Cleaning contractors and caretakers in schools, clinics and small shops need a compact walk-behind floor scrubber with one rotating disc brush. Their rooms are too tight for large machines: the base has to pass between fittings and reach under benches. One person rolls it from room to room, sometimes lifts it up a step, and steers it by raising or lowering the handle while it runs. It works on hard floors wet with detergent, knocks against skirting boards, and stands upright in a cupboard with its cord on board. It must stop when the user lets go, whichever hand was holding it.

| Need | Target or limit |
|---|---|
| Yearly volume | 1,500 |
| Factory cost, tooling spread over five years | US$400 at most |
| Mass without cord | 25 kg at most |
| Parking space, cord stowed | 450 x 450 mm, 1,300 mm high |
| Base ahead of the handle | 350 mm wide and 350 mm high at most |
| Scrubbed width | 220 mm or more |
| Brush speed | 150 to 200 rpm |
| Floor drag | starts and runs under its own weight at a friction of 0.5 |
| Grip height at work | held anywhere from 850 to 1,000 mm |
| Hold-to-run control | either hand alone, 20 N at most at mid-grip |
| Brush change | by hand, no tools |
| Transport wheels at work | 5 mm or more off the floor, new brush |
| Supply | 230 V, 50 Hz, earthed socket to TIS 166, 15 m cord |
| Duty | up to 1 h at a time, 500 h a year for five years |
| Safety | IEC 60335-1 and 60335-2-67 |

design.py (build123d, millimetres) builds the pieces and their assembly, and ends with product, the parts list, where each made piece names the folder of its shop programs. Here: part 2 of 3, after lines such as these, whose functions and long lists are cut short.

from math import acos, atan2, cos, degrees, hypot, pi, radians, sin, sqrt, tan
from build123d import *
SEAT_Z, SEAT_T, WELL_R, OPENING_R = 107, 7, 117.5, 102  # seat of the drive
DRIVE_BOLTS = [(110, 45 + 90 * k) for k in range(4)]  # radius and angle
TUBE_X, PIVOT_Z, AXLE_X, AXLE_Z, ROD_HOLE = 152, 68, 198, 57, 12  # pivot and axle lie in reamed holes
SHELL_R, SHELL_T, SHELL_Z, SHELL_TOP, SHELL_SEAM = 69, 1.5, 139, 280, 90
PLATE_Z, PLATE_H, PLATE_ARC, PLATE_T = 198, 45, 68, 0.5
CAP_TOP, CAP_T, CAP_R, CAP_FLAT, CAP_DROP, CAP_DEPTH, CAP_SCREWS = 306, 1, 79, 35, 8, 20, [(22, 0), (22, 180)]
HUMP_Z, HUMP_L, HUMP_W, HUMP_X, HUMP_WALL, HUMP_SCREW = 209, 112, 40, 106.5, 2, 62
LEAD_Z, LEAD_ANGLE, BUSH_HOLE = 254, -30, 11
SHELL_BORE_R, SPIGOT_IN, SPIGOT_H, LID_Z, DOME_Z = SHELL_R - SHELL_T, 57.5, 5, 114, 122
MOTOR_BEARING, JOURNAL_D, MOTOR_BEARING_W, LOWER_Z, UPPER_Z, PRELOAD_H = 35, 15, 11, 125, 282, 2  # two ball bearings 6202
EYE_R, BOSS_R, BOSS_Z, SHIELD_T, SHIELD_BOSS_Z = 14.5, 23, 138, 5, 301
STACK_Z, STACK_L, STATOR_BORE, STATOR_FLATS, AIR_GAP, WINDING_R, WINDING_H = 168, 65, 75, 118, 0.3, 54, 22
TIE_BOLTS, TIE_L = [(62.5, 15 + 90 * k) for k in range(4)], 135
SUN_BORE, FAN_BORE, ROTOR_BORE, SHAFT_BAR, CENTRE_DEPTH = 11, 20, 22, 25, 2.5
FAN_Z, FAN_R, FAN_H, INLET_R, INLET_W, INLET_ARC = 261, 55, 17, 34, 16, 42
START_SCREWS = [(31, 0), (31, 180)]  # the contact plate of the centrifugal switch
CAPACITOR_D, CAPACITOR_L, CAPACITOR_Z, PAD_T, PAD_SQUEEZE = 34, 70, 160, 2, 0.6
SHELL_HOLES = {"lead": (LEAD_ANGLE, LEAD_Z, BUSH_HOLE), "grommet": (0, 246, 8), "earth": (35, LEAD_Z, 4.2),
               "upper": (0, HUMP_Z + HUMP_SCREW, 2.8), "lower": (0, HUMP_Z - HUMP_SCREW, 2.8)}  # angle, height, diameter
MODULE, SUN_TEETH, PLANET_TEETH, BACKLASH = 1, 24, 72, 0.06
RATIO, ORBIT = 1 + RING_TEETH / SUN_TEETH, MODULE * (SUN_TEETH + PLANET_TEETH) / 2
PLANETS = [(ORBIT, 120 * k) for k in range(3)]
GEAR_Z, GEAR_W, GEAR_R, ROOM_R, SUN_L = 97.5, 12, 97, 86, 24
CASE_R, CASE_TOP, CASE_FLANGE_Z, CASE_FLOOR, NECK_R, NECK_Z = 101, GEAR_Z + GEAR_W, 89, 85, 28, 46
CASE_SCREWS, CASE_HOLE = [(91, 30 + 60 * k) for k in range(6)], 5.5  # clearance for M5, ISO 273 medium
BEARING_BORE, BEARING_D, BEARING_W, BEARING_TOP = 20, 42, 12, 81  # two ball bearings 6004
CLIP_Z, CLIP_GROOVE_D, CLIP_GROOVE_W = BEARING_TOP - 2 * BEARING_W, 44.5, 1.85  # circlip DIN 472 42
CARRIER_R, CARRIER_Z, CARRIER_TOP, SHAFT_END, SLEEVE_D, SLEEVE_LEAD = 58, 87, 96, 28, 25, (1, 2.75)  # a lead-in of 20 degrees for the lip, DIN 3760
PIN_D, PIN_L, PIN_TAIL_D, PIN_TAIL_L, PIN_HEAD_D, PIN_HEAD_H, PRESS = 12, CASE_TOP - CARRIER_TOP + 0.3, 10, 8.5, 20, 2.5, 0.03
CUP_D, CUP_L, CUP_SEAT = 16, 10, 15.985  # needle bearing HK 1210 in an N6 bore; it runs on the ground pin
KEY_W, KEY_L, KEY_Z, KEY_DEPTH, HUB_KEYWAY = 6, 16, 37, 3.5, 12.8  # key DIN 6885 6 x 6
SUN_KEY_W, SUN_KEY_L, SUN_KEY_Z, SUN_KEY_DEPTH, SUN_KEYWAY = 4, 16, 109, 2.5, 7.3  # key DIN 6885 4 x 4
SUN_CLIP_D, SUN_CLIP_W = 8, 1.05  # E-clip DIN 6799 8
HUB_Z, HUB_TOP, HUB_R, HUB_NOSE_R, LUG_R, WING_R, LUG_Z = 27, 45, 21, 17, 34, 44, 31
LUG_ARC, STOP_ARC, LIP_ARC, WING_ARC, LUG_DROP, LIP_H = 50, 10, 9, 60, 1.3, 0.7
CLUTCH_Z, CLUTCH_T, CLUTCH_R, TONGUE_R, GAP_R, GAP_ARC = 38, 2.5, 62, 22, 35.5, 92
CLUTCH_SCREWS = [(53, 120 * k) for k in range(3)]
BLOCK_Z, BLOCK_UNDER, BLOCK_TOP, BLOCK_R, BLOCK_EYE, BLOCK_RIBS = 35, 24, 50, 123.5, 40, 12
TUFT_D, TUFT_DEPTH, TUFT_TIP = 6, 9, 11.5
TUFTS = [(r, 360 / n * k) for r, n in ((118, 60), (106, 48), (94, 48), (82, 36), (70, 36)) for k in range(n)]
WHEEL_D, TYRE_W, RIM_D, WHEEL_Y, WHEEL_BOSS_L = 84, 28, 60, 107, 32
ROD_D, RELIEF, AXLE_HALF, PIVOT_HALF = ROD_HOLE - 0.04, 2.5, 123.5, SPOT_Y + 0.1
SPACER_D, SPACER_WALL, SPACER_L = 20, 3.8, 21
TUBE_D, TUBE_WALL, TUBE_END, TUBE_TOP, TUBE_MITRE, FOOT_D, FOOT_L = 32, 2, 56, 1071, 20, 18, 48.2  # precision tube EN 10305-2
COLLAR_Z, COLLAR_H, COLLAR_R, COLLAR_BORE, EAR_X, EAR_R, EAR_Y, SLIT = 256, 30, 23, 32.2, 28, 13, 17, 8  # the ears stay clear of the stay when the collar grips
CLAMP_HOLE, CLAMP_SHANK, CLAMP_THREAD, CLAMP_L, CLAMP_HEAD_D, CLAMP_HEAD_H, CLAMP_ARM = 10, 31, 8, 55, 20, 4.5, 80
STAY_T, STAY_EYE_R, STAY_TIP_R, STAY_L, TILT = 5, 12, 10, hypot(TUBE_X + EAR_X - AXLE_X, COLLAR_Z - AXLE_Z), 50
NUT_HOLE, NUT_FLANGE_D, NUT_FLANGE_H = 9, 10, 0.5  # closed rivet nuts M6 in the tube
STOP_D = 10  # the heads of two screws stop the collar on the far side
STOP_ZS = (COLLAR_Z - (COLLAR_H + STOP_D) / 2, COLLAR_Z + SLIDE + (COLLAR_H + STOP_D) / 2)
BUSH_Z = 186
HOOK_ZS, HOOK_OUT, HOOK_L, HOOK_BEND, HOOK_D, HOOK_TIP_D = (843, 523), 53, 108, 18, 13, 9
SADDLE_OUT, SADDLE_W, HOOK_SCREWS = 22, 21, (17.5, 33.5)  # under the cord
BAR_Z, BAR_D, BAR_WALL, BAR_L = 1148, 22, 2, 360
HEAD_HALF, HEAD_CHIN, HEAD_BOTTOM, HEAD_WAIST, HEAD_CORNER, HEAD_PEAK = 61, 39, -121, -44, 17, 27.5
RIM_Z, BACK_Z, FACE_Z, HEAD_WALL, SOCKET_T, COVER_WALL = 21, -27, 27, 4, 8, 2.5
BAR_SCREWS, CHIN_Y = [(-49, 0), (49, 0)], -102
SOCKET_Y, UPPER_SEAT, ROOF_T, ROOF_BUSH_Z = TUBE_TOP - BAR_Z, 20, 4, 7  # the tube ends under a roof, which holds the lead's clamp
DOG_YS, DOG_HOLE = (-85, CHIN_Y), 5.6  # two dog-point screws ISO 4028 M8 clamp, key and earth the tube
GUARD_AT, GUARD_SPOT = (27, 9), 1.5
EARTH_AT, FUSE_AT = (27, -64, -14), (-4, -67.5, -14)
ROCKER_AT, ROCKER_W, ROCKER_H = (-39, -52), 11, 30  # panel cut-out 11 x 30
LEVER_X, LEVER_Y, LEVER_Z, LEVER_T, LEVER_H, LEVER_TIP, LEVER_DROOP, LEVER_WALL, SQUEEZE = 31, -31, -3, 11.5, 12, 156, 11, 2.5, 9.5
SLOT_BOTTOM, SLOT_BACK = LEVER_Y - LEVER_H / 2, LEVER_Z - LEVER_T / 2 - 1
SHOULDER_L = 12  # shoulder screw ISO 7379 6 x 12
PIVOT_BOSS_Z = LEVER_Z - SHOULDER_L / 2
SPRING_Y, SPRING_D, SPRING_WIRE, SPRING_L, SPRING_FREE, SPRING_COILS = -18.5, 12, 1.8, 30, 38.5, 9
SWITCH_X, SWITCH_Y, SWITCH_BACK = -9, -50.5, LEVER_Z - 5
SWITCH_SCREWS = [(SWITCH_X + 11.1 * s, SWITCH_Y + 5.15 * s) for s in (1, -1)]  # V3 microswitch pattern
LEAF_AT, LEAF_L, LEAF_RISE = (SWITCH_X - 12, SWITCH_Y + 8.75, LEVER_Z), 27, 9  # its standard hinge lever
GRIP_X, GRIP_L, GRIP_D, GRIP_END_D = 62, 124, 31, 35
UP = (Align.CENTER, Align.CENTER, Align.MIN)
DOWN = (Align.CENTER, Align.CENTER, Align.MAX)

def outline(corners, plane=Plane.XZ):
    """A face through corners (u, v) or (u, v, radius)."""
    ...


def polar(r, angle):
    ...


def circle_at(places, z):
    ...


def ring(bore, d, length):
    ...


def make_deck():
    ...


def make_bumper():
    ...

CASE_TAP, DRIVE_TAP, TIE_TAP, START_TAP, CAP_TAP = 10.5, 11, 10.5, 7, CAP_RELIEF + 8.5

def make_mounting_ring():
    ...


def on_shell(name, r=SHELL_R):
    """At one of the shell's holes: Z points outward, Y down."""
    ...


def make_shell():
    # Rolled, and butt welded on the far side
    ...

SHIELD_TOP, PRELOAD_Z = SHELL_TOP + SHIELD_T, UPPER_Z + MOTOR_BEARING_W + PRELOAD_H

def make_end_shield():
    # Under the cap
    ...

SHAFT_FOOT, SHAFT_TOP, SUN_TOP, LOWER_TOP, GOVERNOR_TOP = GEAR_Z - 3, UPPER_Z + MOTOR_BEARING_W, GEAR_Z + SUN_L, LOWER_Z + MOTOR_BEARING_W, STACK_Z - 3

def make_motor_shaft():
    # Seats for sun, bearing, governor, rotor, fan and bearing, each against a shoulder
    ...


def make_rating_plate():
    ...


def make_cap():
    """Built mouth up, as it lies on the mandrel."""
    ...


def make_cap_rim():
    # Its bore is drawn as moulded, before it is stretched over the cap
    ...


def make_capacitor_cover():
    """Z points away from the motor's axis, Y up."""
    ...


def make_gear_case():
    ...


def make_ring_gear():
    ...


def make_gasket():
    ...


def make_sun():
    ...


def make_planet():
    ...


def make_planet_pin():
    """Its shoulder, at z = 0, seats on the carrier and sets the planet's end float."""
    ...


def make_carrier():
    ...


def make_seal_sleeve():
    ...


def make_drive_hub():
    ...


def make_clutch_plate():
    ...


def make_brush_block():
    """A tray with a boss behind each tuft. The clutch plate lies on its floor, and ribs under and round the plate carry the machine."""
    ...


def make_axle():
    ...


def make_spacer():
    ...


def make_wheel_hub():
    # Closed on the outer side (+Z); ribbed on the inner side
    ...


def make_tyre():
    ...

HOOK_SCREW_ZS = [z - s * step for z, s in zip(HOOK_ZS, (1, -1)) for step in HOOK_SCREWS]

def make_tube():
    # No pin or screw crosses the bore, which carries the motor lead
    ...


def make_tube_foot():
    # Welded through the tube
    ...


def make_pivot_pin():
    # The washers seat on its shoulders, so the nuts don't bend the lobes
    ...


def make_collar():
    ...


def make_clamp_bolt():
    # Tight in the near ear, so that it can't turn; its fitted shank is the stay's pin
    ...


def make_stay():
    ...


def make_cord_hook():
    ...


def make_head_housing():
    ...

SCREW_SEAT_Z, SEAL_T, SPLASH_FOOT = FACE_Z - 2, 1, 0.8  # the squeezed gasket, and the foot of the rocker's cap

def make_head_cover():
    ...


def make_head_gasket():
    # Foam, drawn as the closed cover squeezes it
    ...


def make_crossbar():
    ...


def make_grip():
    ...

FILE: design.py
def make_lever():
    # The near lever: an arm under the grip, a finger over the switch and a lug for the spring. Cored out from behind
    low, high, seat = SLOT_BOTTOM, LEVER_Y + LEVER_H / 2, SPRING_L / 2
    shape = outline([(0.8, low, 1.5), (HEAD_HALF + 6, low, 100), (LEVER_TIP, low - LEVER_DROOP, 4), (LEVER_TIP, high - LEVER_DROOP - 0.5, 4), (HEAD_HALF + 6, high, 100),
                     (LEVER_X + 4, high, 8), (seat + 8, SPRING_Y + 6, 3), (seat, SPRING_Y + 6, 1), (seat, low + 8.5, 1), (0.8, low + 8.5, 2)], Plane.XY)
    with BuildPart() as lever:
        extrude(shape, LEVER_T / 2, both=True, taper=1)
        fillet(lever.faces().sort_by(Axis.Z)[-1].edges(), 0.8)
        with BuildSketch(Plane.XY.offset(-LEVER_T / 2)):
            add(offset(shape, -LEVER_WALL, mode=Mode.PRIVATE))
            with Locations((LEVER_X, LEVER_Y)):
                Circle(5.6, mode=Mode.SUBTRACT)
        extrude(amount=LEVER_T - LEVER_WALL, dir=(0, 0, 1), taper=1, mode=Mode.SUBTRACT)
        with Locations((seat - 1.5, SPRING_Y)):
            Box(4, 7.4, 2.6)
        with Locations((LEVER_X, LEVER_Y)):
            Hole(3.1)
    return lever.part


def make_far_lever():
    return make_lever().mirror(Plane.YZ)


def make_lever_spring():
    # The coils are drawn as their envelope
    return ring(SPRING_D - 2 * SPRING_WIRE, SPRING_D, SPRING_L)


# ---- Bought parts
def screw(d, length, head_d, head_h, round_off, socket=0):
    """A round head with a hexagon socket, or without one a cross recess."""
    with BuildPart() as part:
        tip = 0.12 * d
        revolve(outline([(0, -length), (d / 2 - tip, -length), (d / 2, tip - length), (d / 2, 0), (head_d / 2, 0), (head_d / 2, head_h, round_off), (0, head_h)]))
        with BuildSketch(Plane.XY.offset(head_h)):
            if socket:
                RegularPolygon(socket / 2, 6, major_radius=False)
            else:
                Rectangle(d, d / 5)
                Rectangle(d / 5, d)
        extrude(amount=-0.55 * head_h, mode=Mode.SUBTRACT)
    return part.part


def countersunk_screw():
    with BuildPart() as part:
        revolve(outline([(0, -16), (2.4, -16), (3, -15.4), (3, -3.75), (6.72, -0.03), (0, -0.03)]))
        with BuildSketch():
            RegularPolygon(2, 6, major_radius=False)
        extrude(amount=-2.5, mode=Mode.SUBTRACT)
    return part.part


def dog_screw():
    """Its shoulder is z = 0."""
    with BuildPart() as part:
        revolve(outline([(0, -2.25), (2.75, -2.25), (2.75, 0), (4, 0), (4, 9.75), (0, 9.75)]))
        with BuildSketch(Plane.XY.offset(9.75)):
            RegularPolygon(2, 6, major_radius=False)
        extrude(amount=-4, mode=Mode.SUBTRACT)
    return part.part


def shoulder_screw():
    with BuildPart() as part:
        revolve(outline([(0, -9.5), (2.5, -9.5), (2.5, 0), (3, 0), (3, SHOULDER_L), (5, SHOULDER_L), (5, SHOULDER_L + 4.5, 0.5), (0, SHOULDER_L + 4.5)]))
        with BuildSketch(Plane.XY.offset(SHOULDER_L + 4.5)):
            RegularPolygon(1.5, 6, major_radius=False)
        extrude(amount=-2.5, mode=Mode.SUBTRACT)
    return part.part


def hexagon(across, height, section, bore=0, depth=0):
    """A hexagon on z = 0, with a turned shank or crown."""
    with BuildPart() as part:
        with BuildSketch():
            RegularPolygon(across / 2, 6, major_radius=False)
        extrude(amount=height)
        revolve(outline(section))
        if bore:
            Hole(bore / 2, depth)
    return part.part


def hex_bolt(d, length, across, height):
    return hexagon(across, height, [(0, -length), (d / 2 - 0.6, -length), (d / 2, 0.6 - length), (d / 2, 0), (0, 0)])


def turned(*corners):
    with BuildPart() as part:
        revolve(outline(corners))
    return part.part


def key(width, length):
    with BuildPart() as part:
        with BuildSketch(Plane.YZ):
            SlotOverall(length, width, rotation=90)
        extrude(amount=width)
    return part.part


def make_clamping_lever():
    # On the far side. Pulled outward, it turns free of its thread, so that it can be parked along the tube
    with BuildPart() as lever:
        revolve(outline([(0, 0), (11, 0), (12, 40, 4), (0, 40)]))
        add(Pos(0, 0, 29) * Rot(90, 0, 0) * turned((0, 0), (5.5, 0), (7, CLAMP_ARM, 5), (0, CLAMP_ARM)))
        Hole(CLAMP_THREAD / 2, 22)
    return lever.part


def make_motor_stator():
    # Wired to turn anticlockwise seen from above. Its flats leave four air ducts along the shell; slots and coils are drawn solid
    low, high, inside = STACK_Z - WINDING_H, STACK_Z + STACK_L + WINDING_H, STATOR_BORE / 2 + 2.5
    with BuildPart() as stator:
        with BuildSketch(Plane.XY.offset(STACK_Z)):
            Circle(SHELL_BORE_R + 0.045)
            Circle(STATOR_BORE / 2, mode=Mode.SUBTRACT)
            Rectangle(STATOR_FLATS, STATOR_FLATS, rotation=TIE_BOLTS[0][1] + 45, mode=Mode.INTERSECT)
        extrude(amount=STACK_L)
        revolve(outline([(inside, low, 6), (WINDING_R, low, 6), (WINDING_R, high, 6), (inside, high, 6)]))
        with circle_at(TIE_BOLTS, STACK_Z):
            Hole(2.75)
    return stator.part


def make_motor_rotor():
    with BuildPart() as rotor:
        add(ring(ROTOR_BORE, STATOR_BORE - 2 * AIR_GAP, STACK_L))
        with Locations((0, 0, -8), (0, 0, STACK_L)):
            add(ring(52, 72, 8))  # the cage's end rings
    return rotor.part


def make_fan():
    with BuildPart() as fan:
        revolve(outline([(FAN_BORE / 2, 0), (FAN_R, 0), (FAN_R, 2), (14, 2, 4), (14, FAN_H), (FAN_BORE / 2, FAN_H)]))
        with PolarLocations(FAN_R - 13.5, 9):
            Box(26, 2, FAN_H, align=UP)
    return fan.part


def bearing_rings(bore, d, width):
    # Outer and inner ring; the balls are drawn as one torus on the outer ring
    pitch, ball = (bore + d) / 2, 0.3 * (d - bore)
    track = lambda size: Pos(0, 0, width / 2) * Torus(pitch / 2, size / 2)
    return ring(pitch + ball / 2, d, width) + track(ball), ring(bore, pitch - ball / 2, width) - track(ball + 0.04)


def make_preload_washer():
    rise = PRELOAD_H - 0.2
    waves = [Edge.make_spline([Vector(*polar(r, 30 * k), rise * (1 - cos(k * pi / 2)) / 2 - 0.1) for k in range(12)], periodic=True) for r in (14, 17.25)]
    return Solid.extrude(Face.make_surface_from_curves(*waves), (0, 0, 0.4))


START_TABS = [(33, LEAD_ANGLE + 10 * s) for s in (1, -1)]


def make_start_switch():
    # At rest the governor's spool presses its two pads and closes it; at three quarters of full speed the spool lifts. Springs and contacts left out
    with BuildPart() as plate:
        add(ring(MOTOR_BEARING + 2, 72, 2))
        with circle_at([(21.5, 90), (21.5, 270)], 0):
            Cylinder(2, 5, align=UP)
        with circle_at(START_TABS, 0):
            Box(0.8, 4.8, 8, align=UP)
        with circle_at(START_SCREWS, 0):
            Hole(1.7)
    return plate.part


def make_sun_clip():
    with BuildPart() as clip:
        add(ring(SUN_CLIP_D, 16, 1))
        Box(10, 7, 5, align=(Align.MIN, Align.CENTER, Align.CENTER), mode=Mode.SUBTRACT)
    return clip.part


def make_circlip():
    with BuildPart() as clip:
        add(ring(37, CLIP_GROOVE_D, 1.75))
        Box(30, 8, 5, align=(Align.MIN, Align.CENTER, Align.CENTER), mode=Mode.SUBTRACT)
    return clip.part


ROCKER_TABS = [(x, y) for y in (-11, 5) for x in (-3, 3)]


def make_rocker_switch():
    with BuildPart() as switch:
        Box(ROCKER_W + 4, ROCKER_H + 3, 2, align=UP)
        Box(ROCKER_W - 0.3, ROCKER_H - 0.3, 17, align=DOWN)
        with Locations((0, 0, -COVER_WALL)):
            Box(6, ROCKER_H + 1, 3, align=DOWN)
        with Locations(*[(x, y, -17) for x, y in ROCKER_TABS]):
            Box(0.8, 4.8, 7, align=DOWN)
        with Locations((0, 0, 2)):
            Box(9, 26, 7, align=DOWN, mode=Mode.SUBTRACT)
        with Locations(Pos(0, 0, -1) * Rot(0, 90, 0)):
            Hole(1.05, 5.2)
    return switch.part


def make_rocker():
    with BuildPart() as rocker:
        extrude(outline([(-11.5, -2), (11.5, -2), (11.5, 6.5), (0, 3.5, 20), (-11.5, 3)], Plane.YZ), 4.4, both=True)
        with Locations((0, 0, -1)):
            Cylinder(1, 10.2, rotation=(0, 90, 0))
    return rocker.part


def make_rocker_cap():
    # Its foot is held between the switch's frame and the cover; its soft roof gives way to a finger
    with BuildPart() as cap:
        with Locations((0, 0, -SPLASH_FOOT)):
            Box(ROCKER_W + 6.4, ROCKER_H + 5.4, SPLASH_FOOT + 8.3, align=UP)
        fillet(cap.edges().group_by(Axis.Z)[-1], 1)
        Box(ROCKER_W + 4, ROCKER_H + 3, 7.5, align=UP, mode=Mode.SUBTRACT)
        Box(ROCKER_W, ROCKER_H, 2 * COVER_WALL, mode=Mode.SUBTRACT)
    return cap.part


RUN_TABS = [(SWITCH_X + 19, SWITCH_Y - 1.5), (SWITCH_X + 14, SWITCH_Y - 11.5)]  # normally open, common


def make_run_switch():
    # V3 body, its tabs to the near side; the button under its leaf is left out
    with BuildPart() as switch:
        with Locations((SWITCH_X, SWITCH_Y, LEVER_Z)):
            Box(27.8, 16, 10)
            with Locations((3.4, -9.5)):
                Box(0.8, 4.8, 4.8)
        with Locations(*[(x, y, LEVER_Z) for x, y in RUN_TABS]):
            Box(11, 0.8, 4.8, align=(Align.MAX, Align.CENTER, Align.CENTER))
        with Locations(LEAF_AT):
            Cylinder(1.25, 4.5, mode=Mode.SUBTRACT)
        with Locations(*SWITCH_SCREWS):
            Hole(1.6)
    return switch.part


def make_run_switch_leaf():
    # Its tip rests 5 above the body, trips at 2 and may go down to 0.5; both levers' fingers lie over it
    with BuildPart() as leaf:
        Cylinder(1.2, 4.3)
        Box(LEAF_L, 0.5, 4.3, align=(Align.MIN, Align.CENTER, Align.CENTER))
    return leaf.part


FUSE_TABS = (-28, -8)


def make_fuse_holder():
    """Screwed down by its ear; the fuse pulls out with the lid."""
    with BuildPart() as holder:
        with BuildSketch(), Locations((-5, 0)):
            SlotCenterToCenter(10, 8.6)
        extrude(amount=2)
        with Locations((-18, 0)):
            Box(26, 9, 11, align=UP)
        with Locations(*[(x, 0, 11) for x in FUSE_TABS]):
            Box(0.8, 2.8, 6, align=UP)
        Hole(2.1)
    return holder.part


def make_earth_lug():
    with BuildPart() as lug:
        add(ring(4.3, 8, 0.8))
        with Locations((0, 6)):
            Box(3, 6, 0.8, align=UP)
        with Locations((0, 10, 2)):
            Cylinder(2, 6, rotation=(90, 0, 0))
    return lug.part


def make_bend_guard():
    """Gland nut and spiral, pointing to +z."""
    coils = [c for k in range(12) for z, r in [(24 + 6 * k, 9 - 0.25 * k)] for c in ((r, z), (r, z + 3.5), (r - 1.8, z + 3.6), (r - 1.8, z + 5.9))]
    return hexagon(19, 5, [(0, -8), (8, -8), (8, 6), (10.6, 6), (10.6, 22), *coils, (0, coils[-1][1])], 7, 100)

def make_plug():
    # Three round pins to TIS 166
    with BuildPart() as plug:
        revolve(outline([(0, 0), (17, 0), (17, 14, 4), (7, 34, 8), (5, 44), (3.5, 44), (3.5, 20), (0, 20)]))
        for at, length in (((-4, 9.5), 19), ((-4, -9.5), 19), ((7.9, 0), 21.4)):
            with Locations(at):
                Cylinder(2.4, length, align=DOWN)
    return plug.part


if __name__ == "__main__":
    head = Plane((TUBE_X, 0, BAR_Z), x_dir=(0, -1, 0), z_dir=(-1, 0, 0)).location
    hump_place = Plane((0, 0, HUMP_Z), x_dir=(0, 1, 0), z_dir=(1, 0, 0)).location
    flip, bolt_x = Rot(180, 0, 0), TUBE_X + EAR_X
    sideways = lambda x, y, z, s: Pos(x, y, z) * Rot(-90 * s, 0, 0)  # +Z toward the near (-1) or far (1) side
    around = lambda places, z: [Pos(*polar(r, angle), z) for r, angle in places]
    tuft = turned((0, 0), (TUFT_TIP / 2, 0), (TUFT_D / 2 + 0.04, BLOCK_Z), (TUFT_D / 2 - 0.08, BLOCK_Z + TUFT_DEPTH), (0, BLOCK_Z + TUFT_DEPTH))
    planet, planet_pin, spacer, wheel_hub, tyre, hook, grip = make_planet(), make_planet_pin(), make_spacer(), make_wheel_hub(), make_tyre(), make_cord_hook(), make_grip()

    (motor_outer, motor_inner), (outer_ring, inner_ring) = bearing_rings(JOURNAL_D, MOTOR_BEARING, MOTOR_BEARING_W), bearing_rings(BEARING_BORE, BEARING_D, BEARING_W)
    tube_bush = turned((3.5, -7), (5.3, -7), (6, -3.9), (6, -3.4), (5.5, -3.4), (5.5, 0), (7.5, 0), (7.5, 3, 1), (5, 9), (3.5, 9))
    lead_bush = turned((3.5, -5), (5.5, -5), (6, -2.5), (6, -2), (5.5, -2), (5.5, 0), (7.5, 0), (7.5, 8, 2), (3.5, 8))
    pan_m4, earth_washer, earth_lug = screw(4, 8, 8, 3.1, 1.6), ring(4.3, 8, 0.5), make_earth_lug()
    grommet = turned((2.5, -3.2), (6, -3.2), (6, -1.7), (4.1, -1.7), (4.1, 0), (6, 0), (6, 1.5, 1), (2.5, 1.5))
    governor = turned((FAN_BORE / 2, BOSS_Z + 5), (24, BOSS_Z + 5), (24, BOSS_Z + 7), (14, BOSS_Z + 7), (14, BOSS_Z + 13), (24, BOSS_Z + 13), (24, GOVERNOR_TOP - 3), (12, GOVERNOR_TOP), (FAN_BORE / 2, GOVERNOR_TOP))
    rivet_nut = turned((0, -15), (NUT_HOLE / 2 + 0.02, -15, 1), (NUT_HOLE / 2 + 0.02, 0), (NUT_FLANGE_D / 2, 0), (NUT_FLANGE_D / 2, NUT_FLANGE_H), (3, NUT_FLANGE_H), (3, -13), (0, -13))
    capacitor_x, shell_stud = SHELL_R + PAD_T - PAD_SQUEEZE + CAPACITOR_D / 2, on_shell("earth", SHELL_BORE_R - 0.12) * Rot(0, 180, 0)
    rocker_place = head * Pos(*ROCKER_AT, FACE_Z)
    guard_place = head * Pos(GUARD_AT[0], HEAD_BOTTOM + GUARD_SPOT, GUARD_AT[1]) * Rot(90, 0, 0)
    plug_place = Pos(TUBE_X + 10, -61, 565) * Rot(0, 20, 0)
    assembly = Compound(children=[
        Location() * make_deck(),  # Deck-1
        Location() * make_bumper(),  # Bumper-1
        Location() * make_mounting_ring(),  # Mounting ring-1
        *[at * ring(6.4, 12, 1.6) for at in around(DRIVE_BOLTS, SEAT_Z - SEAT_T - 1.6)],  # Drive washer
        *[at * flip * screw(6, 18, 10, 6, 0.5, 5) for at in around(DRIVE_BOLTS, SEAT_Z - SEAT_T - 1.6)],  # Drive bolt
        Location() * make_shell(),  # Shell-1
        Location() * make_motor_stator(),  # Motor stator-1
        Location() * make_motor_shaft(),  # Motor shaft-1
        Pos(0, 0, STACK_Z) * make_motor_rotor(),  # Motor rotor-1
        Pos(0, 0, FAN_Z) * make_fan(),  # Fan-1
        Location() * governor,  # Governor-1
        Pos(0, 0, BOSS_Z) * make_start_switch(),  # Start switch-1
        *[at * screw(3, 8, 5.6, 2.4, 1.3) for at in around(START_SCREWS, BOSS_Z + 2)],  # Start switch screw
        *[Pos(0, 0, z) * motor_outer for z in (LOWER_Z, UPPER_Z)],  # Motor bearing outer ring
        *[Pos(0, 0, z) * motor_inner for z in (LOWER_Z, UPPER_Z)],  # Motor bearing inner ring
        Pos(0, 0, PRELOAD_Z - PRELOAD_H) * make_preload_washer(),  # Preload washer-1
        Location() * make_end_shield(),  # End shield-1
        *[at * Cylinder(2.5, TIE_L, align=DOWN) for at in around(TIE_BOLTS, STACK_Z - TIE_TAP + 1.5 + TIE_L)],  # Tie rod
        *[at * hexagon(8, 4.7, [(0, 0), (3.9, 0), (3.9, 4.7), (0, 4.7)], 5, 6) for at in around(TIE_BOLTS, SHIELD_TOP)],  # Tie nut
        on_shell("earth") * screw(4, 10, 8, 3.1, 1.6),  # Shell earth screw-1
        shell_stud * Pos(0, 0, 1.3) * hexagon(7, 3.2, [(0, 0), (3.4, 0), (3.4, 3.2), (0, 3.2)], 4, 4),  # Shell earth nut-1
        on_shell("lead") * lead_bush,  # Strain relief bush-1
        on_shell("grommet") * grommet,  # Grommet-1
        Rot(0, 0, 180 - PLATE_ARC / 2) * make_rating_plate(),  # Rating plate-1
        Pos(0, 0, CAP_TOP - CAP_T) * flip * make_cap(),  # Cap-1
        Pos(0, 0, CAP_TOP - CAP_T - CAP_DEPTH) * make_cap_rim(),  # Cap rim-1
        *[at * screw(4, 12, 8, 3.1, 1.6) for at in around(CAP_SCREWS, CAP_TOP)],  # Cap screw
        hump_place * make_capacitor_cover(),  # Capacitor cover-1
        Pos(capacitor_x, 0, CAPACITOR_Z) * turned((0, 0), (CAPACITOR_D / 2, 0, 2), (CAPACITOR_D / 2, CAPACITOR_L, 1), (0, CAPACITOR_L)),  # Capacitor-1
        Rot(0, 0, -8) * revolve(Plane.XZ * Pos(SHELL_R + PAD_T / 2, CAPACITOR_Z + CAPACITOR_L / 2) * Rectangle(PAD_T, 50), Axis.Z, 16),  # Capacitor pad-1
        *[hump_place * Pos(0, s * HUMP_SCREW, SHELL_R + 2.3) * screw(3.5, 9.5, 6.6, 2.9, 1.3) for s in (1, -1)],  # Capacitor cover screw
        Pos(SUN_BORE / 2 - SUN_KEY_DEPTH, 0, SUN_KEY_Z) * key(SUN_KEY_W, SUN_KEY_L),  # Sun key-1
        Pos(0, 0, GEAR_Z) * make_sun(),  # Sun-1
        Pos(0, 0, GEAR_Z - SUN_CLIP_W) * make_sun_clip(),  # Sun clip-1
        *[at * Rot(0, 0, 180 / PLANET_TEETH) * planet for at in around(PLANETS, GEAR_Z)],  # Planet
        *[at * ring(PIN_D + 0.04, CUP_D, CUP_L) for at in around(PLANETS, GEAR_Z + (GEAR_W - CUP_L) / 2)],  # Planet bearing
        *[at * ring(PIN_D + 0.2, 24, GEAR_Z - CARRIER_TOP) for at in around(PLANETS, CARRIER_TOP)],  # Thrust washer
        *[at * planet_pin for at in around(PLANETS, CARRIER_TOP)],  # Planet pin
        Pos(0, 0, GEAR_Z) * make_ring_gear(),  # Ring gear-1
        Pos(0, 0, CASE_TOP) * make_gasket(),  # Gasket-1
        Location() * make_gear_case(),  # Gear case-1
        *[at * flip * screw(5, 30, 8.5, 5, 0.5, 4) for at in around(CASE_SCREWS, CASE_FLANGE_Z)],  # Case screw
        Location() * make_carrier(),  # Carrier-1
        *[Pos(0, 0, BEARING_TOP - k * BEARING_W) * outer_ring for k in (1, 2)],  # Bearing outer ring
        *[Pos(0, 0, BEARING_TOP - k * BEARING_W) * inner_ring for k in (1, 2)],  # Bearing inner ring
        Pos(0, 0, CLIP_Z - 1.75) * make_circlip(),  # Circlip-1
        Pos(0, 0, NECK_Z + 1) * turned((13.5, 0), (BEARING_D / 2 + 0.12, 0), (BEARING_D / 2 + 0.12, 7), (19, 7), (19, 2), (15, 2), (15, 6), (13.5, 6), (SLEEVE_D / 2 - 0.3, 4.5)),  # Lip seal-1
        Pos(0, 0, HUB_TOP) * make_seal_sleeve(),  # Seal sleeve-1
        Pos(BEARING_BORE / 2 - KEY_DEPTH, 0, KEY_Z) * key(KEY_W, KEY_L),  # Hub key-1
        Location() * make_drive_hub(),  # Drive hub-1
        Pos(0, 0, HUB_Z - 3) * ring(9, 28, 3),  # Hub washer-1
        Pos(0, 0, HUB_Z - 3) * flip * hex_bolt(8, 20, 13, 5.3),  # Hub bolt-1
        Pos(0, 0, CLUTCH_Z) * make_clutch_plate(),  # Clutch plate-1
        Location() * make_brush_block(),  # Brush block-1
        *[at * screw(4.2, 13, 8, 3.5, 1.5) for at in around(CLUTCH_SCREWS, CLUTCH_Z + CLUTCH_T)],  # Clutch screw
        *[at * tuft for at in around(TUFTS, 0)],  # Tuft
        sideways(AXLE_X, 0, AXLE_Z, 1) * make_axle(),  # Axle-1
        *[sideways(AXLE_X, s * y, AXLE_Z, s) * spacer for y in (STAY_T / 2 + 0.3, WHEEL_Y - WHEEL_BOSS_L / 2 - SPACER_L - 0.1) for s in (-1, 1)],  # Spacer
        *[sideways(AXLE_X, s * WHEEL_Y, AXLE_Z, s) * wheel_hub for s in (-1, 1)],  # Wheel hub
        *[sideways(AXLE_X, s * WHEEL_Y, AXLE_Z, s) * tyre for s in (-1, 1)],  # Tyre
        *[sideways(AXLE_X, s * AXLE_HALF, AXLE_Z, s) * ring(10.5, 20, 2) for s in (-1, 1)],  # Wheel washer
        *[sideways(AXLE_X, s * (AXLE_HALF + 2), AXLE_Z, s) * hexagon(16, 8, [(0, 8), (7.6, 8), (7.6, 20, 7.4), (0, 20)], 10, 12) for s in (-1, 1)],  # Wheel nut
        Pos(TUBE_X, 0, 0) * make_tube(),  # Tube-1
        sideways(TUBE_X, -FOOT_L / 2, PIVOT_Z, 1) * make_tube_foot(),  # Tube foot-1
        sideways(TUBE_X, 0, PIVOT_Z, 1) * make_pivot_pin(),  # Pivot pin-1
        *[sideways(TUBE_X, s * PIVOT_HALF, PIVOT_Z, s) * ring(8.4, 16, 1.6) for s in (-1, 1)],  # Pivot washer
        *[sideways(TUBE_X, s * (PIVOT_HALF + 1.6), PIVOT_Z, s) * hexagon(13, 6.8, [(0, 6.8), (6.1, 6.8), (5.2, 9.2), (0, 9.2)], 8, 10) for s in (-1, 1)],  # Pivot nut
        Pos(AXLE_X, STAY_T / 2, AXLE_Z) * Rot(90, 0, 0) * Rot(0, 0, degrees(atan2(COLLAR_Z - AXLE_Z, bolt_x - AXLE_X))) * make_stay(),  # Stay-1
        Pos(TUBE_X, 0, COLLAR_Z) * make_collar(),  # Collar-1
        sideways(bolt_x, -EAR_Y, COLLAR_Z, -1) * make_clamp_bolt(),  # Clamp bolt-1
        sideways(bolt_x, EAR_Y, COLLAR_Z, 1) * ring(8.4, 16, 1.6),  # Clamp washer-1
        sideways(bolt_x, EAR_Y + 1.6, COLLAR_Z, 1) * make_clamping_lever(),  # Clamping lever-1
        *[sideways(TUBE_X, s * TUBE_D / 2, z, s) * rivet_nut for s, zs in ((1, STOP_ZS), (-1, HOOK_SCREW_ZS)) for z in zs],  # Rivet nut
        *[sideways(TUBE_X, TUBE_D / 2 + NUT_FLANGE_H, z, 1) * screw(6, 12, STOP_D, 6, 0.5, 5) for z in STOP_ZS],  # Stop screw
        *[at * tube_bush for at in (Pos(TUBE_X - TUBE_D / 2, 0, BUSH_Z) * Rot(0, -90, 0), head * Pos(0, SOCKET_Y + 3.2, ROOF_BUSH_Z) * Rot(-90, 0, 0))],  # Lead clamp
        *[Plane((TUBE_X, 0, z), x_dir=(0, -1, 0), z_dir=(-s, 0, 0)).location * hook for z, s in zip(HOOK_ZS, (1, -1))],  # Cord hook
        *[sideways(TUBE_X, -SADDLE_OUT, z, -1) * countersunk_screw() for z in HOOK_SCREW_ZS],  # Hook screw
        head * make_head_housing(),  # Head housing-1
        *[head * Pos(0, y, -TUBE_D / 2) * flip * dog_screw() for y in DOG_YS],  # Dog screw
        head * Pos(*FUSE_AT) * make_fuse_holder(),  # Fuse holder-1
        head * Pos(*FUSE_AT) * Pos(0, 0, 2) * pan_m4,  # Holder screw-1
        head * make_head_cover(),  # Head cover-1
        head * make_head_gasket(),  # Head gasket-1
        *[head * Pos(x, y, SCREW_SEAT_Z) * screw(4, 50, 8, 3.1, 1.6) for x, y in BAR_SCREWS],  # Cover screw
        head * Pos(0, CHIN_Y, SCREW_SEAT_Z) * screw(4, 12, 8, 3.1, 1.6),  # Chin screw-1
        head * make_crossbar(),  # Crossbar-1
        *[head * Pos(s * GRIP_X, 0, 0) * Rot(0, 90 * s, 0) * grip for s in (1, -1)],  # Grip
        head * Pos(0, 0, LEVER_Z) * make_lever(),  # Lever-1
        head * Pos(0, 0, LEVER_Z) * make_far_lever(),  # Far lever-1
        *[head * Pos(s * LEVER_X, LEVER_Y, PIVOT_BOSS_Z) * shoulder_screw() for s in (1, -1)],  # Lever pivot
        head * Pos(-SPRING_L / 2, SPRING_Y, LEVER_Z) * Rot(0, 90, 0) * make_lever_spring(),  # Lever spring-1
        head * make_run_switch(),  # Run switch-1
        head * Pos(*LEAF_AT) * Rot(0, 0, LEAF_RISE) * make_run_switch_leaf(),  # Run switch leaf-1
        *[head * Pos(x, y, SWITCH_BACK + 10) * screw(3, 16, 5.6, 2.4, 1.3) for x, y in SWITCH_SCREWS],  # Switch screw
        rocker_place * make_rocker_switch(),  # Rocker switch-1
        rocker_place * make_rocker(),  # Rocker-1
        rocker_place * make_rocker_cap(),  # Rocker cap-1
        *[at * earth_washer for at in (head * Pos(*EARTH_AT), shell_stud)],  # Earth washer
        *[at * Pos(0, 0, 0.5) * earth_lug for at in (head * Pos(*EARTH_AT), shell_stud)],  # Earth lug
        head * Pos(*EARTH_AT) * Pos(0, 0, 1.3) * pan_m4,  # Earth screw-1
        guard_place * make_bend_guard(),  # Bend guard-1
        plug_place * make_plug(),  # Plug-1
    ])

    many = lambda name, n: [f"{name}-{k + 1}" for k in range(n)]
    made = lambda name, material, finish, **more: {name: {"folder": name.lower().replace(" ", "_"), "material": material, "finish": finish, **more}}
    bought = lambda name, what, **more: {name: {"bought": what, **more}}
    thread = lambda male, d, pitch, z0, z1, x=0, y=0: {"male": male, "d": d, "pitch": pitch, "from": [x, y, z0], "to": [x, y, z1]}
    put = lambda copies, way, travel, **more: {"put": [copies] if isinstance(copies, str) else copies, "from": way, "travel": travel, **more}
    first = lambda *copies: {"put": list(copies)}
    group = lambda name, *steps: {"group": name, "steps": list(steps)}
    in_head = lambda x, y, z: list((head * Pos(x, y, z)).position)
    above, below, front, rear, near, far = [0, 0, 1], [0, 0, -1], [-1, 0, 0], [1, 0, 0], [0, -1, 0], [0, 1, 0]

    outward = lambda name, s=1: [*polar(s, SHELL_HOLES[name][0]), 0]
    rocker_name, run_name = "two-pole rocker switch 16 A 250 V, snap-in 11 x 30, with clear splash cap", "V3 microswitch 16 A 250 V with 27 mm hinge lever, normally open"
    bearing = lambda name, what, outer, inner: {f"{name} {side} ring": {"bought": f"sealed ball bearing {what}", "finish": "steel", "material": "bearing steel 100Cr6", "grams": grams} for side, grams in (("outer", outer), ("inner", inner))}

    # The cord: down from the guard, nineteen turns over the hooks, once round the bundle, and the plug
    upper, lower = HOOK_ZS
    coil = [step for turn, r in enumerate((11, 18, 25, 32, 39)) for y in (-20, -26.5, -33, -39.5)[::(-1) ** turn] if turn or y < -SADDLE_OUT for step in (
        ((-r, y, upper), above), ((0, y, upper + r), rear), ((r, y, upper), below), ((1.15 * r, y, lower + 90), below),
        ((r, y, lower), below), ((0, y, lower - r), front), ((-r, y, lower), above), ((-1.15 * r, y, lower + 90), above))][::-1]
    coil = [((TUBE_X + x, y, z), [-c for c in way]) for (x, y, z), way in coil[2:]]
    wrap = [((TUBE_X + x, y, z), way) for (x, y, z), way in (((-20, -46, 725), below), ((0, -49, 665), rear), ((52, -28, 660), far), ((0, 22, 670), front), ((-52, -28, 677), near), ((-18, -54, 655), [1, 0, -1]), ((18, -60, 637), [1, 0, -2]))]
    plug_way = list(-Plane(plug_place).z_dir)

    inside = lambda x, y, z, way: ["handle", in_head(x, y, z), way]
    cord = [inside(GUARD_AT[0], HEAD_BOTTOM + 22, GUARD_AT[1], below), inside(GUARD_AT[0], HEAD_BOTTOM - 95, GUARD_AT[1], below), ["handle", [TUBE_X - 44, -27, upper - 20], below],
            *(["handle", list(at), way] for at, way in coil + wrap), *(["plug", list((plug_place * Pos(0, 0, z)).position), plug_way] for z in (44, 20))]

    # The motor lead is clamped at both ends of the tube, and reaches the shell in a loop that the lowered handle takes up
    in_motor = lambda r, angle, z, way: ["frame", [*polar(r, angle), z], way]
    inward = lambda r, angle, z: in_motor(r, angle, z, [*polar(-1, angle), 0])
    lead = [*(inside(0, SOCKET_Y + y, ROOF_BUSH_Z, below) for y in (12, -10)), *(["handle", [TUBE_X - x, 0, z], below] for x, z in ((9, TUBE_TOP - 90), (9, STOP_ZS[0] - 5), (-2, BUSH_Z + 14))), *(["handle", [TUBE_X - x, 0, BUSH_Z], front] for x in (12, 25)),
            ["frame", [113, -8, 174], [-1, -2, -2]], ["frame", [96, -38, 154], [-1, -2, 0]], ["frame", [84, -68, 195], above], ["frame", [82, -54, 243], [-1, 1, 2]],
            *(inward(r, LEAD_ANGLE, LEAD_Z) for r in (SHELL_R + 8, SHELL_R - 7))]
    tab = [inside(ROCKER_AT[0] + x, ROCKER_AT[1] + y, FACE_Z - 23, rear) for x, y in ROCKER_TABS]
    fuse_out, fuse_in = (inside(FUSE_AT[0] + x, FUSE_AT[1], FUSE_AT[2] + 16, front) for x in FUSE_TABS)
    run_out, run_in = (inside(x - 1, y, LEVER_Z, near) for x, y in RUN_TABS)
    lug, shell_lug = inside(EARTH_AT[0], EARTH_AT[1] + 11, EARTH_AT[2] + 2.5, above), ["frame", list((shell_stud * Pos(0, 11, 2.5)).position), above]
    to_cord = [inside(12, -68, 16, near), inside(GUARD_AT[0], -82, GUARD_AT[1], below), cord[0]]
    coil_end = lambda angle, z=STACK_Z + STACK_L + 8: inward(WINDING_R - 0.5, angle, z)
    from_capacitor = lambda y: [["frame", [capacitor_x, 5 * y, CAPACITOR_Z + CAPACITOR_L], above], *(["frame", [SHELL_R + x, y, SHELL_HOLES["grommet"][1]], front] for x in (3, -5))]
    core = lambda colour, *through: {"d": 2.4, "finish": f"{colour} plastic", "through": list(through)}

    locked = [("Hub bolt-1", "Carrier-1"), *((copy, "Mounting ring-1") for copy in many("Case screw", 6) + many("Drive bolt", 4) + many("Tie rod", 4)), *((copy, "Axle-1") for copy in many("Wheel nut", 2)),
              *((copy, "Head housing-1") for copy in many("Lever pivot", 2) + many("Dog screw", 2)), *zip(many("Tie nut", 4), many("Tie rod", 4))]

    product = {
        "name": "Single-disc floor polisher",
        "yearly": 1500,
        "pieces": {
            **made("Deck", "aluminium A356", "polished aluminium"),
            **made("Bumper", "rubber EPDM", "#8f9294 rubber"),
            **made("Mounting ring", "aluminium A356", "#1f7fe0 paint"),
            **made("Shell", "stainless steel 304", "brushed stainless steel"),
            **made("End shield", "aluminium A356", "aluminium"),
            **made("Motor shaft", "steel C45", "steel"),
            **made("Rating plate", "aluminium 5052-H32", "black paint"),
            **made("Cap", "stainless steel 304", "polished stainless steel"),
            **made("Cap rim", "rubber EPDM", "black rubber"),
            **made("Capacitor cover", "ABS V0", "#dcdee0 paint"),
            **made("Sun", "case-hardening steel 16MnCr5", "steel"),
            **made("Planet", "case-hardening steel 16MnCr5", "steel"),
            **made("Planet pin", "case-hardening steel 16MnCr5", "steel"),
            **made("Ring gear", "steel C45", "steel"),
            **made("Gasket", "card", "#7a8a70 card"),
            **made("Gear case", "aluminium A356", "aluminium"),
            **made("Carrier", "ductile iron", "cast iron"),
            **made("Seal sleeve", "stainless steel 420", "stainless steel"),
            **made("Drive hub", "cast steel", "zinc steel"),
            **made("Clutch plate", "mild steel S235", "zinc steel"),
            **made("Brush block", "PP", "#23262e plastic"),
            **made("Axle", "free-cutting steel 11SMnPb30", "zinc steel"),
            **made("Spacer", "acetal (POM)", "black plastic"),
            **made("Wheel hub", "PA6", "black plastic"),
            **made("Tyre", "rubber NR", "black rubber"),
            **made("Tube", "mild steel S235", "chrome"),
            **made("Tube foot", "mild steel S235", "chrome"),
            **made("Pivot pin", "free-cutting steel 11SMnPb30", "zinc steel"),
            **made("Clamp bolt", "stainless steel 303", "polished stainless steel"),
            **made("Stay", "mild steel S235", "chrome"),
            **made("Collar", "brass CC754S", "brass"),
            **made("Cord hook", "aluminium A356", "polished aluminium"),
            **made("Head housing", "aluminium A356", "polished aluminium"),
            **made("Head cover", "PC-ABS V0", "#2f9df5 plastic"),
            **made("Crossbar", "mild steel S235", "chrome"),
            **made("Grip", "rubber EPDM", "black rubber"),
            **made("Lever", "PA6-GF30", "black plastic"),
            **made("Far lever", "PA6-GF30", "black plastic"),
            **made("Lever spring", "stainless steel 304", "stainless steel"),
            **bought("Motor stator", "wound stator of a built-in capacitor-start induction motor 230 V 50 Hz 250 W 1400 rpm, 135 x 75 x 65, class F, with thermal cut-out", finish="copper", material="steel", grams=4800),
            **bought("Motor rotor", "squirrel-cage rotor core 74.4 x 22 x 65, sold with the stator", finish="steel", material="steel", grams=1900),
            **bought("Fan", "radial cooling impeller 110 x 17, bore 20, push-on", finish="white plastic", material="PA6-GF30", grams=40),
            **bought("Governor", "centrifugal governor for four poles at 50 Hz, bore 20, push-on", finish="zinc steel", material="steel", grams=55),
            **bought("Start switch", "contact plate of a centrifugal start switch 16 A 250 V", finish="brown plastic", material="bakelite", grams=15),
            **bought("Preload washer", "wave washer 28 x 34.5 x 0.4 for the outer ring of a 6202, 3 high when free", finish="blackened steel", material="spring steel", grams=1, flexible=True),
            **bought("Capacitor", "start capacitor CD60 50 uF 300 V with leads, 34 x 70", finish="black plastic", material="PP", grams=60),
            **bought("Capacitor pad", "self-adhesive foam tape 19 x 2, 50 long", finish="black foam", material="foam", grams=0.3),
            **bought("Grommet", "rubber grommet for an 8 mm hole", finish="black rubber", material="rubber EPDM", grams=0.4),
            **bought("Rocker switch", rocker_name, finish="black plastic", material="PA6", grams=6),
            **bought("Rocker", rocker_name, finish="#c0281e plastic", material="PC", grams=1),
            **bought("Rocker cap", rocker_name, finish="#d8dcde plastic", material="PVC", grams=2),
            **bought("Head gasket", "self-adhesive closed-cell foam gasket 2 thick, cut to the rim of the head cover", finish="black foam", material="foam", grams=0.3),
            **bought("Run switch", run_name, finish="black plastic", material="PBT-GF30", grams=8),
            **bought("Run switch leaf", run_name, finish="stainless steel", material="stainless spring steel 301", grams=0.5),
            **bought("Plug", "earthed mains plug 16 A 250 V, moulded on 15 m of cord 3 x 1 mm2", finish="black plastic", material="PVC", grams=45),
            **bought("Bend guard", "cable gland M16 x 1.5 with cord clamp and spiral bend guard", finish="black plastic", material="PA6", grams=14, threads=[thread(True, 16, 1.5, 0, -8)]),
            **bought("Lead clamp", "snap-in strain relief bush 11 mm with bend guard, cord clamp", finish="black plastic", material="PA6", grams=2),
            **bought("Strain relief bush", "snap-in strain relief bush 11 mm, cord clamp", finish="black plastic", material="PA6", grams=2),
            **bearing("Bearing", "6004-2RS C3, 20 x 42 x 12", 48, 21), **bearing("Motor bearing", "6202-2RS C3, 15 x 35 x 11", 32, 13),
            **bought("Circlip", "internal circlip DIN 472 42 x 1.75", finish="blackened steel", material="spring steel", grams=5, flexible=True),
            **bought("Lip seal", "rotary shaft seal 25 x 42 x 7 NBR", finish="black rubber", material="rubber NBR", grams=12),
            **bought("Planet bearing", "drawn-cup needle roller bearing HK 1210, 12 x 16 x 10", finish="steel", material="bearing steel 100Cr6", grams=4.6),
            **bought("Thrust washer", "bronze thrust washer 12 x 24 x 1.5", finish="bronze", material="bronze", grams=4),
            **bought("Sun key", "parallel key DIN 6885 A 4 x 4 x 16", finish="steel", material="steel C45", grams=2),
            **bought("Hub key", "parallel key DIN 6885 A 6 x 6 x 16", finish="steel", material="steel C45", grams=4),
            **bought("Hub washer", "large washer DIN 440 for M8, 9 x 28 x 3", finish="zinc steel", material="steel", grams=13),
            **bought("Tuft", "polypropylene bristles 0.5 x 88, folded on a staple", finish="#2a2a2a plastic", material="PP", grams=0.8),
            **bought("Clamping lever", "adjustable clamping lever 80 mm with M8 steel bush, thread 22 deep", finish="black plastic", material="PA6-GF30", grams=65, threads=[thread(False, 8, 1.25, 0, 22)]),
            **bought("Rivet nut", "closed-end blind rivet nut M6, small head, for a 9 mm hole", finish="zinc steel", material="steel", grams=4, threads=[thread(False, 6, 1, -3, -13)]),
            **bought("Dog screw", "dog-point set screw ISO 4028, M8 by 12 long", finish="zinc steel", material="steel", grams=3, threads=[thread(True, 8, 1.25, 0, 9.75)]),
            **bought("Fuse holder", "covered chassis fuse block with fuse 5 x 20, T 6.3 A 250 V", finish="black plastic", material="PBT-GF30 V0", grams=5),
            **bought("Earth washer", "serrated lock washer DIN 6798 A 4.3", finish="zinc steel", material="spring steel", grams=0.2),
            **bought("Earth lug", "crimp ring terminal M4 for 2.5 mm2", finish="tin", material="copper", grams=1),
            **bought("Cover screw", "pan-head screw DIN 7985, M4 by 50 long", finish="zinc steel", material="steel", grams=5, threads=[thread(True, 4, 0.7, 0, -50)]),
            **bought("Lever pivot", "shoulder screw ISO 7379 6 x 12, M5", finish="steel", material="steel", grams=7, threads=[thread(True, 5, 0.8, 0, -9.5)]),
            **{name: {"bought": size} for name, size in {
                "Drive washer": "ISO7089 M6", "Drive bolt": "ISO4762 M6x18", "Tie rod": f"ROD M5x{TIE_L}", "Tie nut": "ISO4032 M5", "Start switch screw": "ISO7045 M3x8", "Cap screw": "ISO7045 M4x12",
                "Shell earth screw": "ISO7045 M4x10", "Shell earth nut": "ISO4032 M4", "Capacitor cover screw": "TAPPING 3.5x9.5", "Sun clip": "DIN6799 8",
                "Case screw": "ISO4762 M5x30", "Hub bolt": "ISO4017 M8x20", "Clutch screw": "TAPPING 4.2x13", "Wheel washer": "ISO7089 M10", "Wheel nut": "DIN1587 M10",
                "Pivot washer": "ISO7089 M8", "Pivot nut": "ISO7040 M8", "Clamp washer": "ISO7089 M8", "Stop screw": "ISO4762 M6x12", "Hook screw": "ISO10642 M6x16",
                "Chin screw": "ISO7045 M4x12", "Holder screw": "ISO7045 M4x8", "Switch screw": "ISO7045 M3x16", "Earth screw": "ISO7045 M4x8"}.items()},
        },
        "bodies": {
            "frame": ["Deck-1"],
            "rotor": ["Motor shaft-1", "Motor rotor-1", "Fan-1", "Governor-1", *many("Motor bearing inner ring", 2), "Sun key-1", "Sun-1", "Sun clip-1"],
            "carrier": ["Carrier-1", *many("Planet pin", 3), *many("Thrust washer", 3), *many("Bearing inner ring", 2), "Seal sleeve-1", "Hub key-1", "Drive hub-1", "Hub washer-1", "Hub bolt-1"],
            **{f"planet {k}": [f"Planet-{k}", f"Planet bearing-{k}"] for k in (1, 2, 3)},
            "brush": ["Clutch plate-1", "Brush block-1", *many("Clutch screw", 3), *many("Tuft", len(TUFTS))],
            "near wheel": ["Wheel hub-1", "Tyre-1"], "far wheel": ["Wheel hub-2", "Tyre-2"],
            "handle": ["Tube-1", "Tube foot-1", *many("Rivet nut", 6), *many("Stop screw", 2), *many("Lead clamp", 2), *many("Cord hook", 2), *many("Hook screw", 4),
                       "Head housing-1", *many("Dog screw", 2), "Fuse holder-1", "Holder screw-1", "Head cover-1", *many("Cover screw", 2), "Chin screw-1", "Crossbar-1",
                       *many("Grip", 2), *many("Lever pivot", 2), "Lever spring-1", "Run switch-1", *many("Switch screw", 2), "Rocker switch-1", "Rocker cap-1", "Head gasket-1", "Earth washer-1", "Earth lug-1", "Earth screw-1", "Bend guard-1"],
            "collar": ["Collar-1", "Clamp bolt-1", "Clamp washer-1"], "clamp": ["Clamping lever-1"], "stay": ["Stay-1"],
            "near lever": ["Lever-1"], "far lever": ["Far lever-1"], "leaf": ["Run switch leaf-1"], "rocker": ["Rocker-1"], "plug": ["Plug-1"],
        },
        "joins": [
            ["Bumper-1", "Deck-1", "press"], ["Cap rim-1", "Cap-1", "press"], *[[copy, "Crossbar-1", "press"] for copy in many("Grip", 2)],  # rubber, stretched on
            ["Rating plate-1", "Shell-1", "glue"], *[[f"Tyre-{k}", f"Wheel hub-{k}", "overmould"] for k in (1, 2)],
            *[[copy, "Gear case-1", "press"] for copy in many("Bearing outer ring", 2) + ["Lip seal-1"]], *[[copy, "Carrier-1", "press"] for copy in many("Bearing inner ring", 2) + many("Planet pin", 3)],
            *[[f"Planet bearing-{k}", f"Planet-{k}", "press"] for k in (1, 2, 3)],  # the cup is oversize when free, and drawn at its nominal size
            *[[copy, "Brush block-1", "press"] for copy in many("Tuft", len(TUFTS))],  # a tufting machine drives each in, and its staple bites into the hole's wall; drawn as a solid cone
            ["Motor stator-1", "Shell-1", "press"], *[[copy, "Motor shaft-1", "press"] for copy in ["Motor rotor-1", "Fan-1", "Governor-1", *many("Motor bearing inner ring", 2)]],
            ["Sun clip-1", "Motor shaft-1", "snap"], ["Grommet-1", "Shell-1", "snap"], ["Capacitor pad-1", "Shell-1", "glue"],
            ["Seal sleeve-1", "Carrier-1", "glue"],  # anaerobic sealant, so that no oil creeps along the shaft
            *[[copy, "Tube-1", "crimp"] for copy in many("Rivet nut", 6)],  # drawn without the bulge that setting raises
            ["Clamp bolt-1", "Collar-1", "press"],
            ["Tube foot-1", "Tube-1", "weld"],  # TIG fillet, both sides
            ["Strain relief bush-1", "Shell-1", "snap"], ["Lead clamp-1", "Tube-1", "snap"], ["Lead clamp-2", "Head housing-1", "snap"], ["Rocker switch-1", "Head cover-1", "snap"], ["Rocker cap-1", "Rocker switch-1", "snap"], ["Head gasket-1", "Head cover-1", "glue"],
            *[[copy, nut, "glue"] for copy, nut in locked],  # thread-locking compound
        ],
        "joints": [
            {"name": "motor", "type": "hinge", "on": "frame", "moves": "rotor", "at": [0, 0, LOWER_TOP], "axis": above},
            {"name": "output", "type": "hinge", "on": "frame", "moves": "carrier", "at": [0, 0, BEARING_TOP - BEARING_W], "axis": above},
            *[{"name": f"planet {k + 1}", "type": "hinge", "on": "carrier", "moves": f"planet {k + 1}", "at": [*polar(*at), GEAR_Z + GEAR_W / 2], "axis": above} for k, at in enumerate(PLANETS)],
            {"name": "brush twist", "type": "hinge", "on": "carrier", "moves": "brush", "at": [0, 0, CLUTCH_Z], "axis": above, "range": [0, GAP_ARC - STOP_ARC], "holds_by": "load"},
            *[{"name": name, "type": "hinge", "on": "frame", "moves": name, "at": [AXLE_X, s * WHEEL_Y, AXLE_Z], "axis": far} for name, s in (("near wheel", -1), ("far wheel", 1))],
            {"name": "tilt", "type": "hinge", "on": "frame", "moves": "handle", "at": [TUBE_X, 0, PIVOT_Z], "axis": far, "range": [0, TILT], "after": {"clamp": 360}, "holds_by": ["Collar-1", "Tube-1"]},
            {"name": "collar", "type": "slide", "on": "handle", "moves": "collar", "at": [TUBE_X, 0, COLLAR_Z], "axis": above},
            {"name": "stay", "type": "hinge", "on": "frame", "moves": "stay", "at": [AXLE_X, 0, AXLE_Z], "axis": far},
            {"name": "clamp", "type": "screw", "on": "collar", "moves": "clamp", "at": [bolt_x, EAR_Y, COLLAR_Z], "axis": far, "pitch": 1.25, "range": [0, 16 * 360], "comes_out": True},
            *[{"name": name, "type": "hinge", "on": "handle", "moves": name, "at": in_head(s * LEVER_X, LEVER_Y, LEVER_Z), "axis": [-s, 0, 0], "range": [0, SQUEEZE]} for name, s in (("near lever", 1), ("far lever", -1))],
            {"name": "leaf", "type": "hinge", "on": "handle", "moves": "leaf", "at": in_head(*LEAF_AT), "axis": front, "range": [-LEAF_RISE - 1.2, 0]},
            {"name": "rocker", "type": "hinge", "on": "handle", "moves": "rocker", "at": in_head(*ROCKER_AT, FACE_Z - 1), "axis": far, "range": [0, 15], "holds_by": ["Rocker-1", "Rocker switch-1"]},
            {"name": "plug", "type": "ball", "on": "handle", "moves": "plug", "at": list((plug_place * Pos(0, 0, 44)).position), "axis": plug_way, "slack": True},
        ],
        "loops": [{"between": ["stay", "collar"], "at": [bolt_x, 0, COLLAR_Z], "axis": far}],
        "stops": [
            {"joint": "tilt", "at": 0, "between": ["Collar-1", "Stop screw-1"]}, {"joint": "tilt", "at": TILT, "between": ["Collar-1", "Stop screw-2"]},
            *[{"joint": "brush twist", "at": at, "between": ["Clutch plate-1", "Drive hub-1"]} for at in (0, GAP_ARC - STOP_ARC)],
            *[{"joint": name, "at": at, "between": [copy, "Head housing-1"]} for name, copy in (("near lever", "Lever-1"), ("far lever", "Far lever-1")) for at in (0, SQUEEZE)],
        ],
        "couples": [  # the planets also roll in the fixed ring gear; a couple names only one pair
            {"follows": "output", "drive": "motor", "ratio": 1 / RATIO, "between": ["Planet-1", "Sun-1"], "planet": True},
            *[{"follows": f"planet {k}", "drive": "motor", "ratio": -SUN_TEETH / PLANET_TEETH * (1 - 1 / RATIO), "between": [f"Planet-{k}", "Sun-1"], "planet": True} for k in (1, 2, 3)],
        ],
        "followers": [{"joint": "leaf", "between": ["Run switch leaf-1", "Lever-1", "Far lever-1"], "toward": 1}],
        "springs": [{"copy": "Lever spring-1", "from": ["far lever", in_head(-SPRING_L / 2, SPRING_Y, LEVER_Z)], "to": ["near lever", in_head(SPRING_L / 2, SPRING_Y, LEVER_Z)]}],
        "cables": [  # live runs through fuse, rocker and run switch; the cores end in insulated receptacles, or crimps that are tied to the winding, and the cord's are drawn only from its sheath on
            *[{"d": 7, "finish": "black rubber", "through": sheath} for sheath in (cord, lead)],
            core("brown", fuse_in, inside(-9, -67, 15, near), *to_cord), core("blue", tab[1], inside(-28, -60, -1, near), inside(-14, -64, 18, near), *to_cord), core("green", lug, inside(EARTH_AT[0] + 6, -52, 6, below), cord[0]),
            core("brown", fuse_out, inside(-37, -71, 6, far), inside(-43, -69, -4, above), [*tab[0][:2], front]),
            core("brown", run_in, inside(19, -60, 3, front), inside(0, -52, 8, far), inside(-28, -47, -2, far), [*tab[2][:2], front]),
            core("brown", run_out, inside(24, -52, 4, front), inside(8, -57, 9, far), *lead, coil_end(LEAD_ANGLE - 15)),
            core("blue", tab[3], inside(-29, -52, -3, near), inside(-12, -57, 9, near), *lead, coil_end(LEAD_ANGLE)),
            core("green", lug, inside(32, -47, 2, front), inside(12, -56, 13, far), *lead, *(in_motor(57, a, LEAD_Z - 4, [*polar(1, a + 90), 0]) for a in (-10, 15)), in_motor(60, 28, LEAD_Z - 17, [*polar(1, 118), 0]), shell_lug),
            core("black", *from_capacitor(1.2), coil_end(5)),  # the start winding, through capacitor and centrifugal switch
            core("black", *from_capacitor(-1.2), *(in_motor(63, LEAD_ANGLE + 8, z, below) for z in (STACK_Z + STACK_L, STACK_Z)), inward(48, LEAD_ANGLE + 10, BOSS_Z + 4), inward(*START_TABS[0], BOSS_Z + 6)),
            core("black", in_motor(WINDING_R - 7, LEAD_ANGLE - 20, STACK_Z - WINDING_H + 0.5, below), inward(*START_TABS[1], BOSS_Z + 6)),
        ],
        "order": [
            first("Deck-1"),
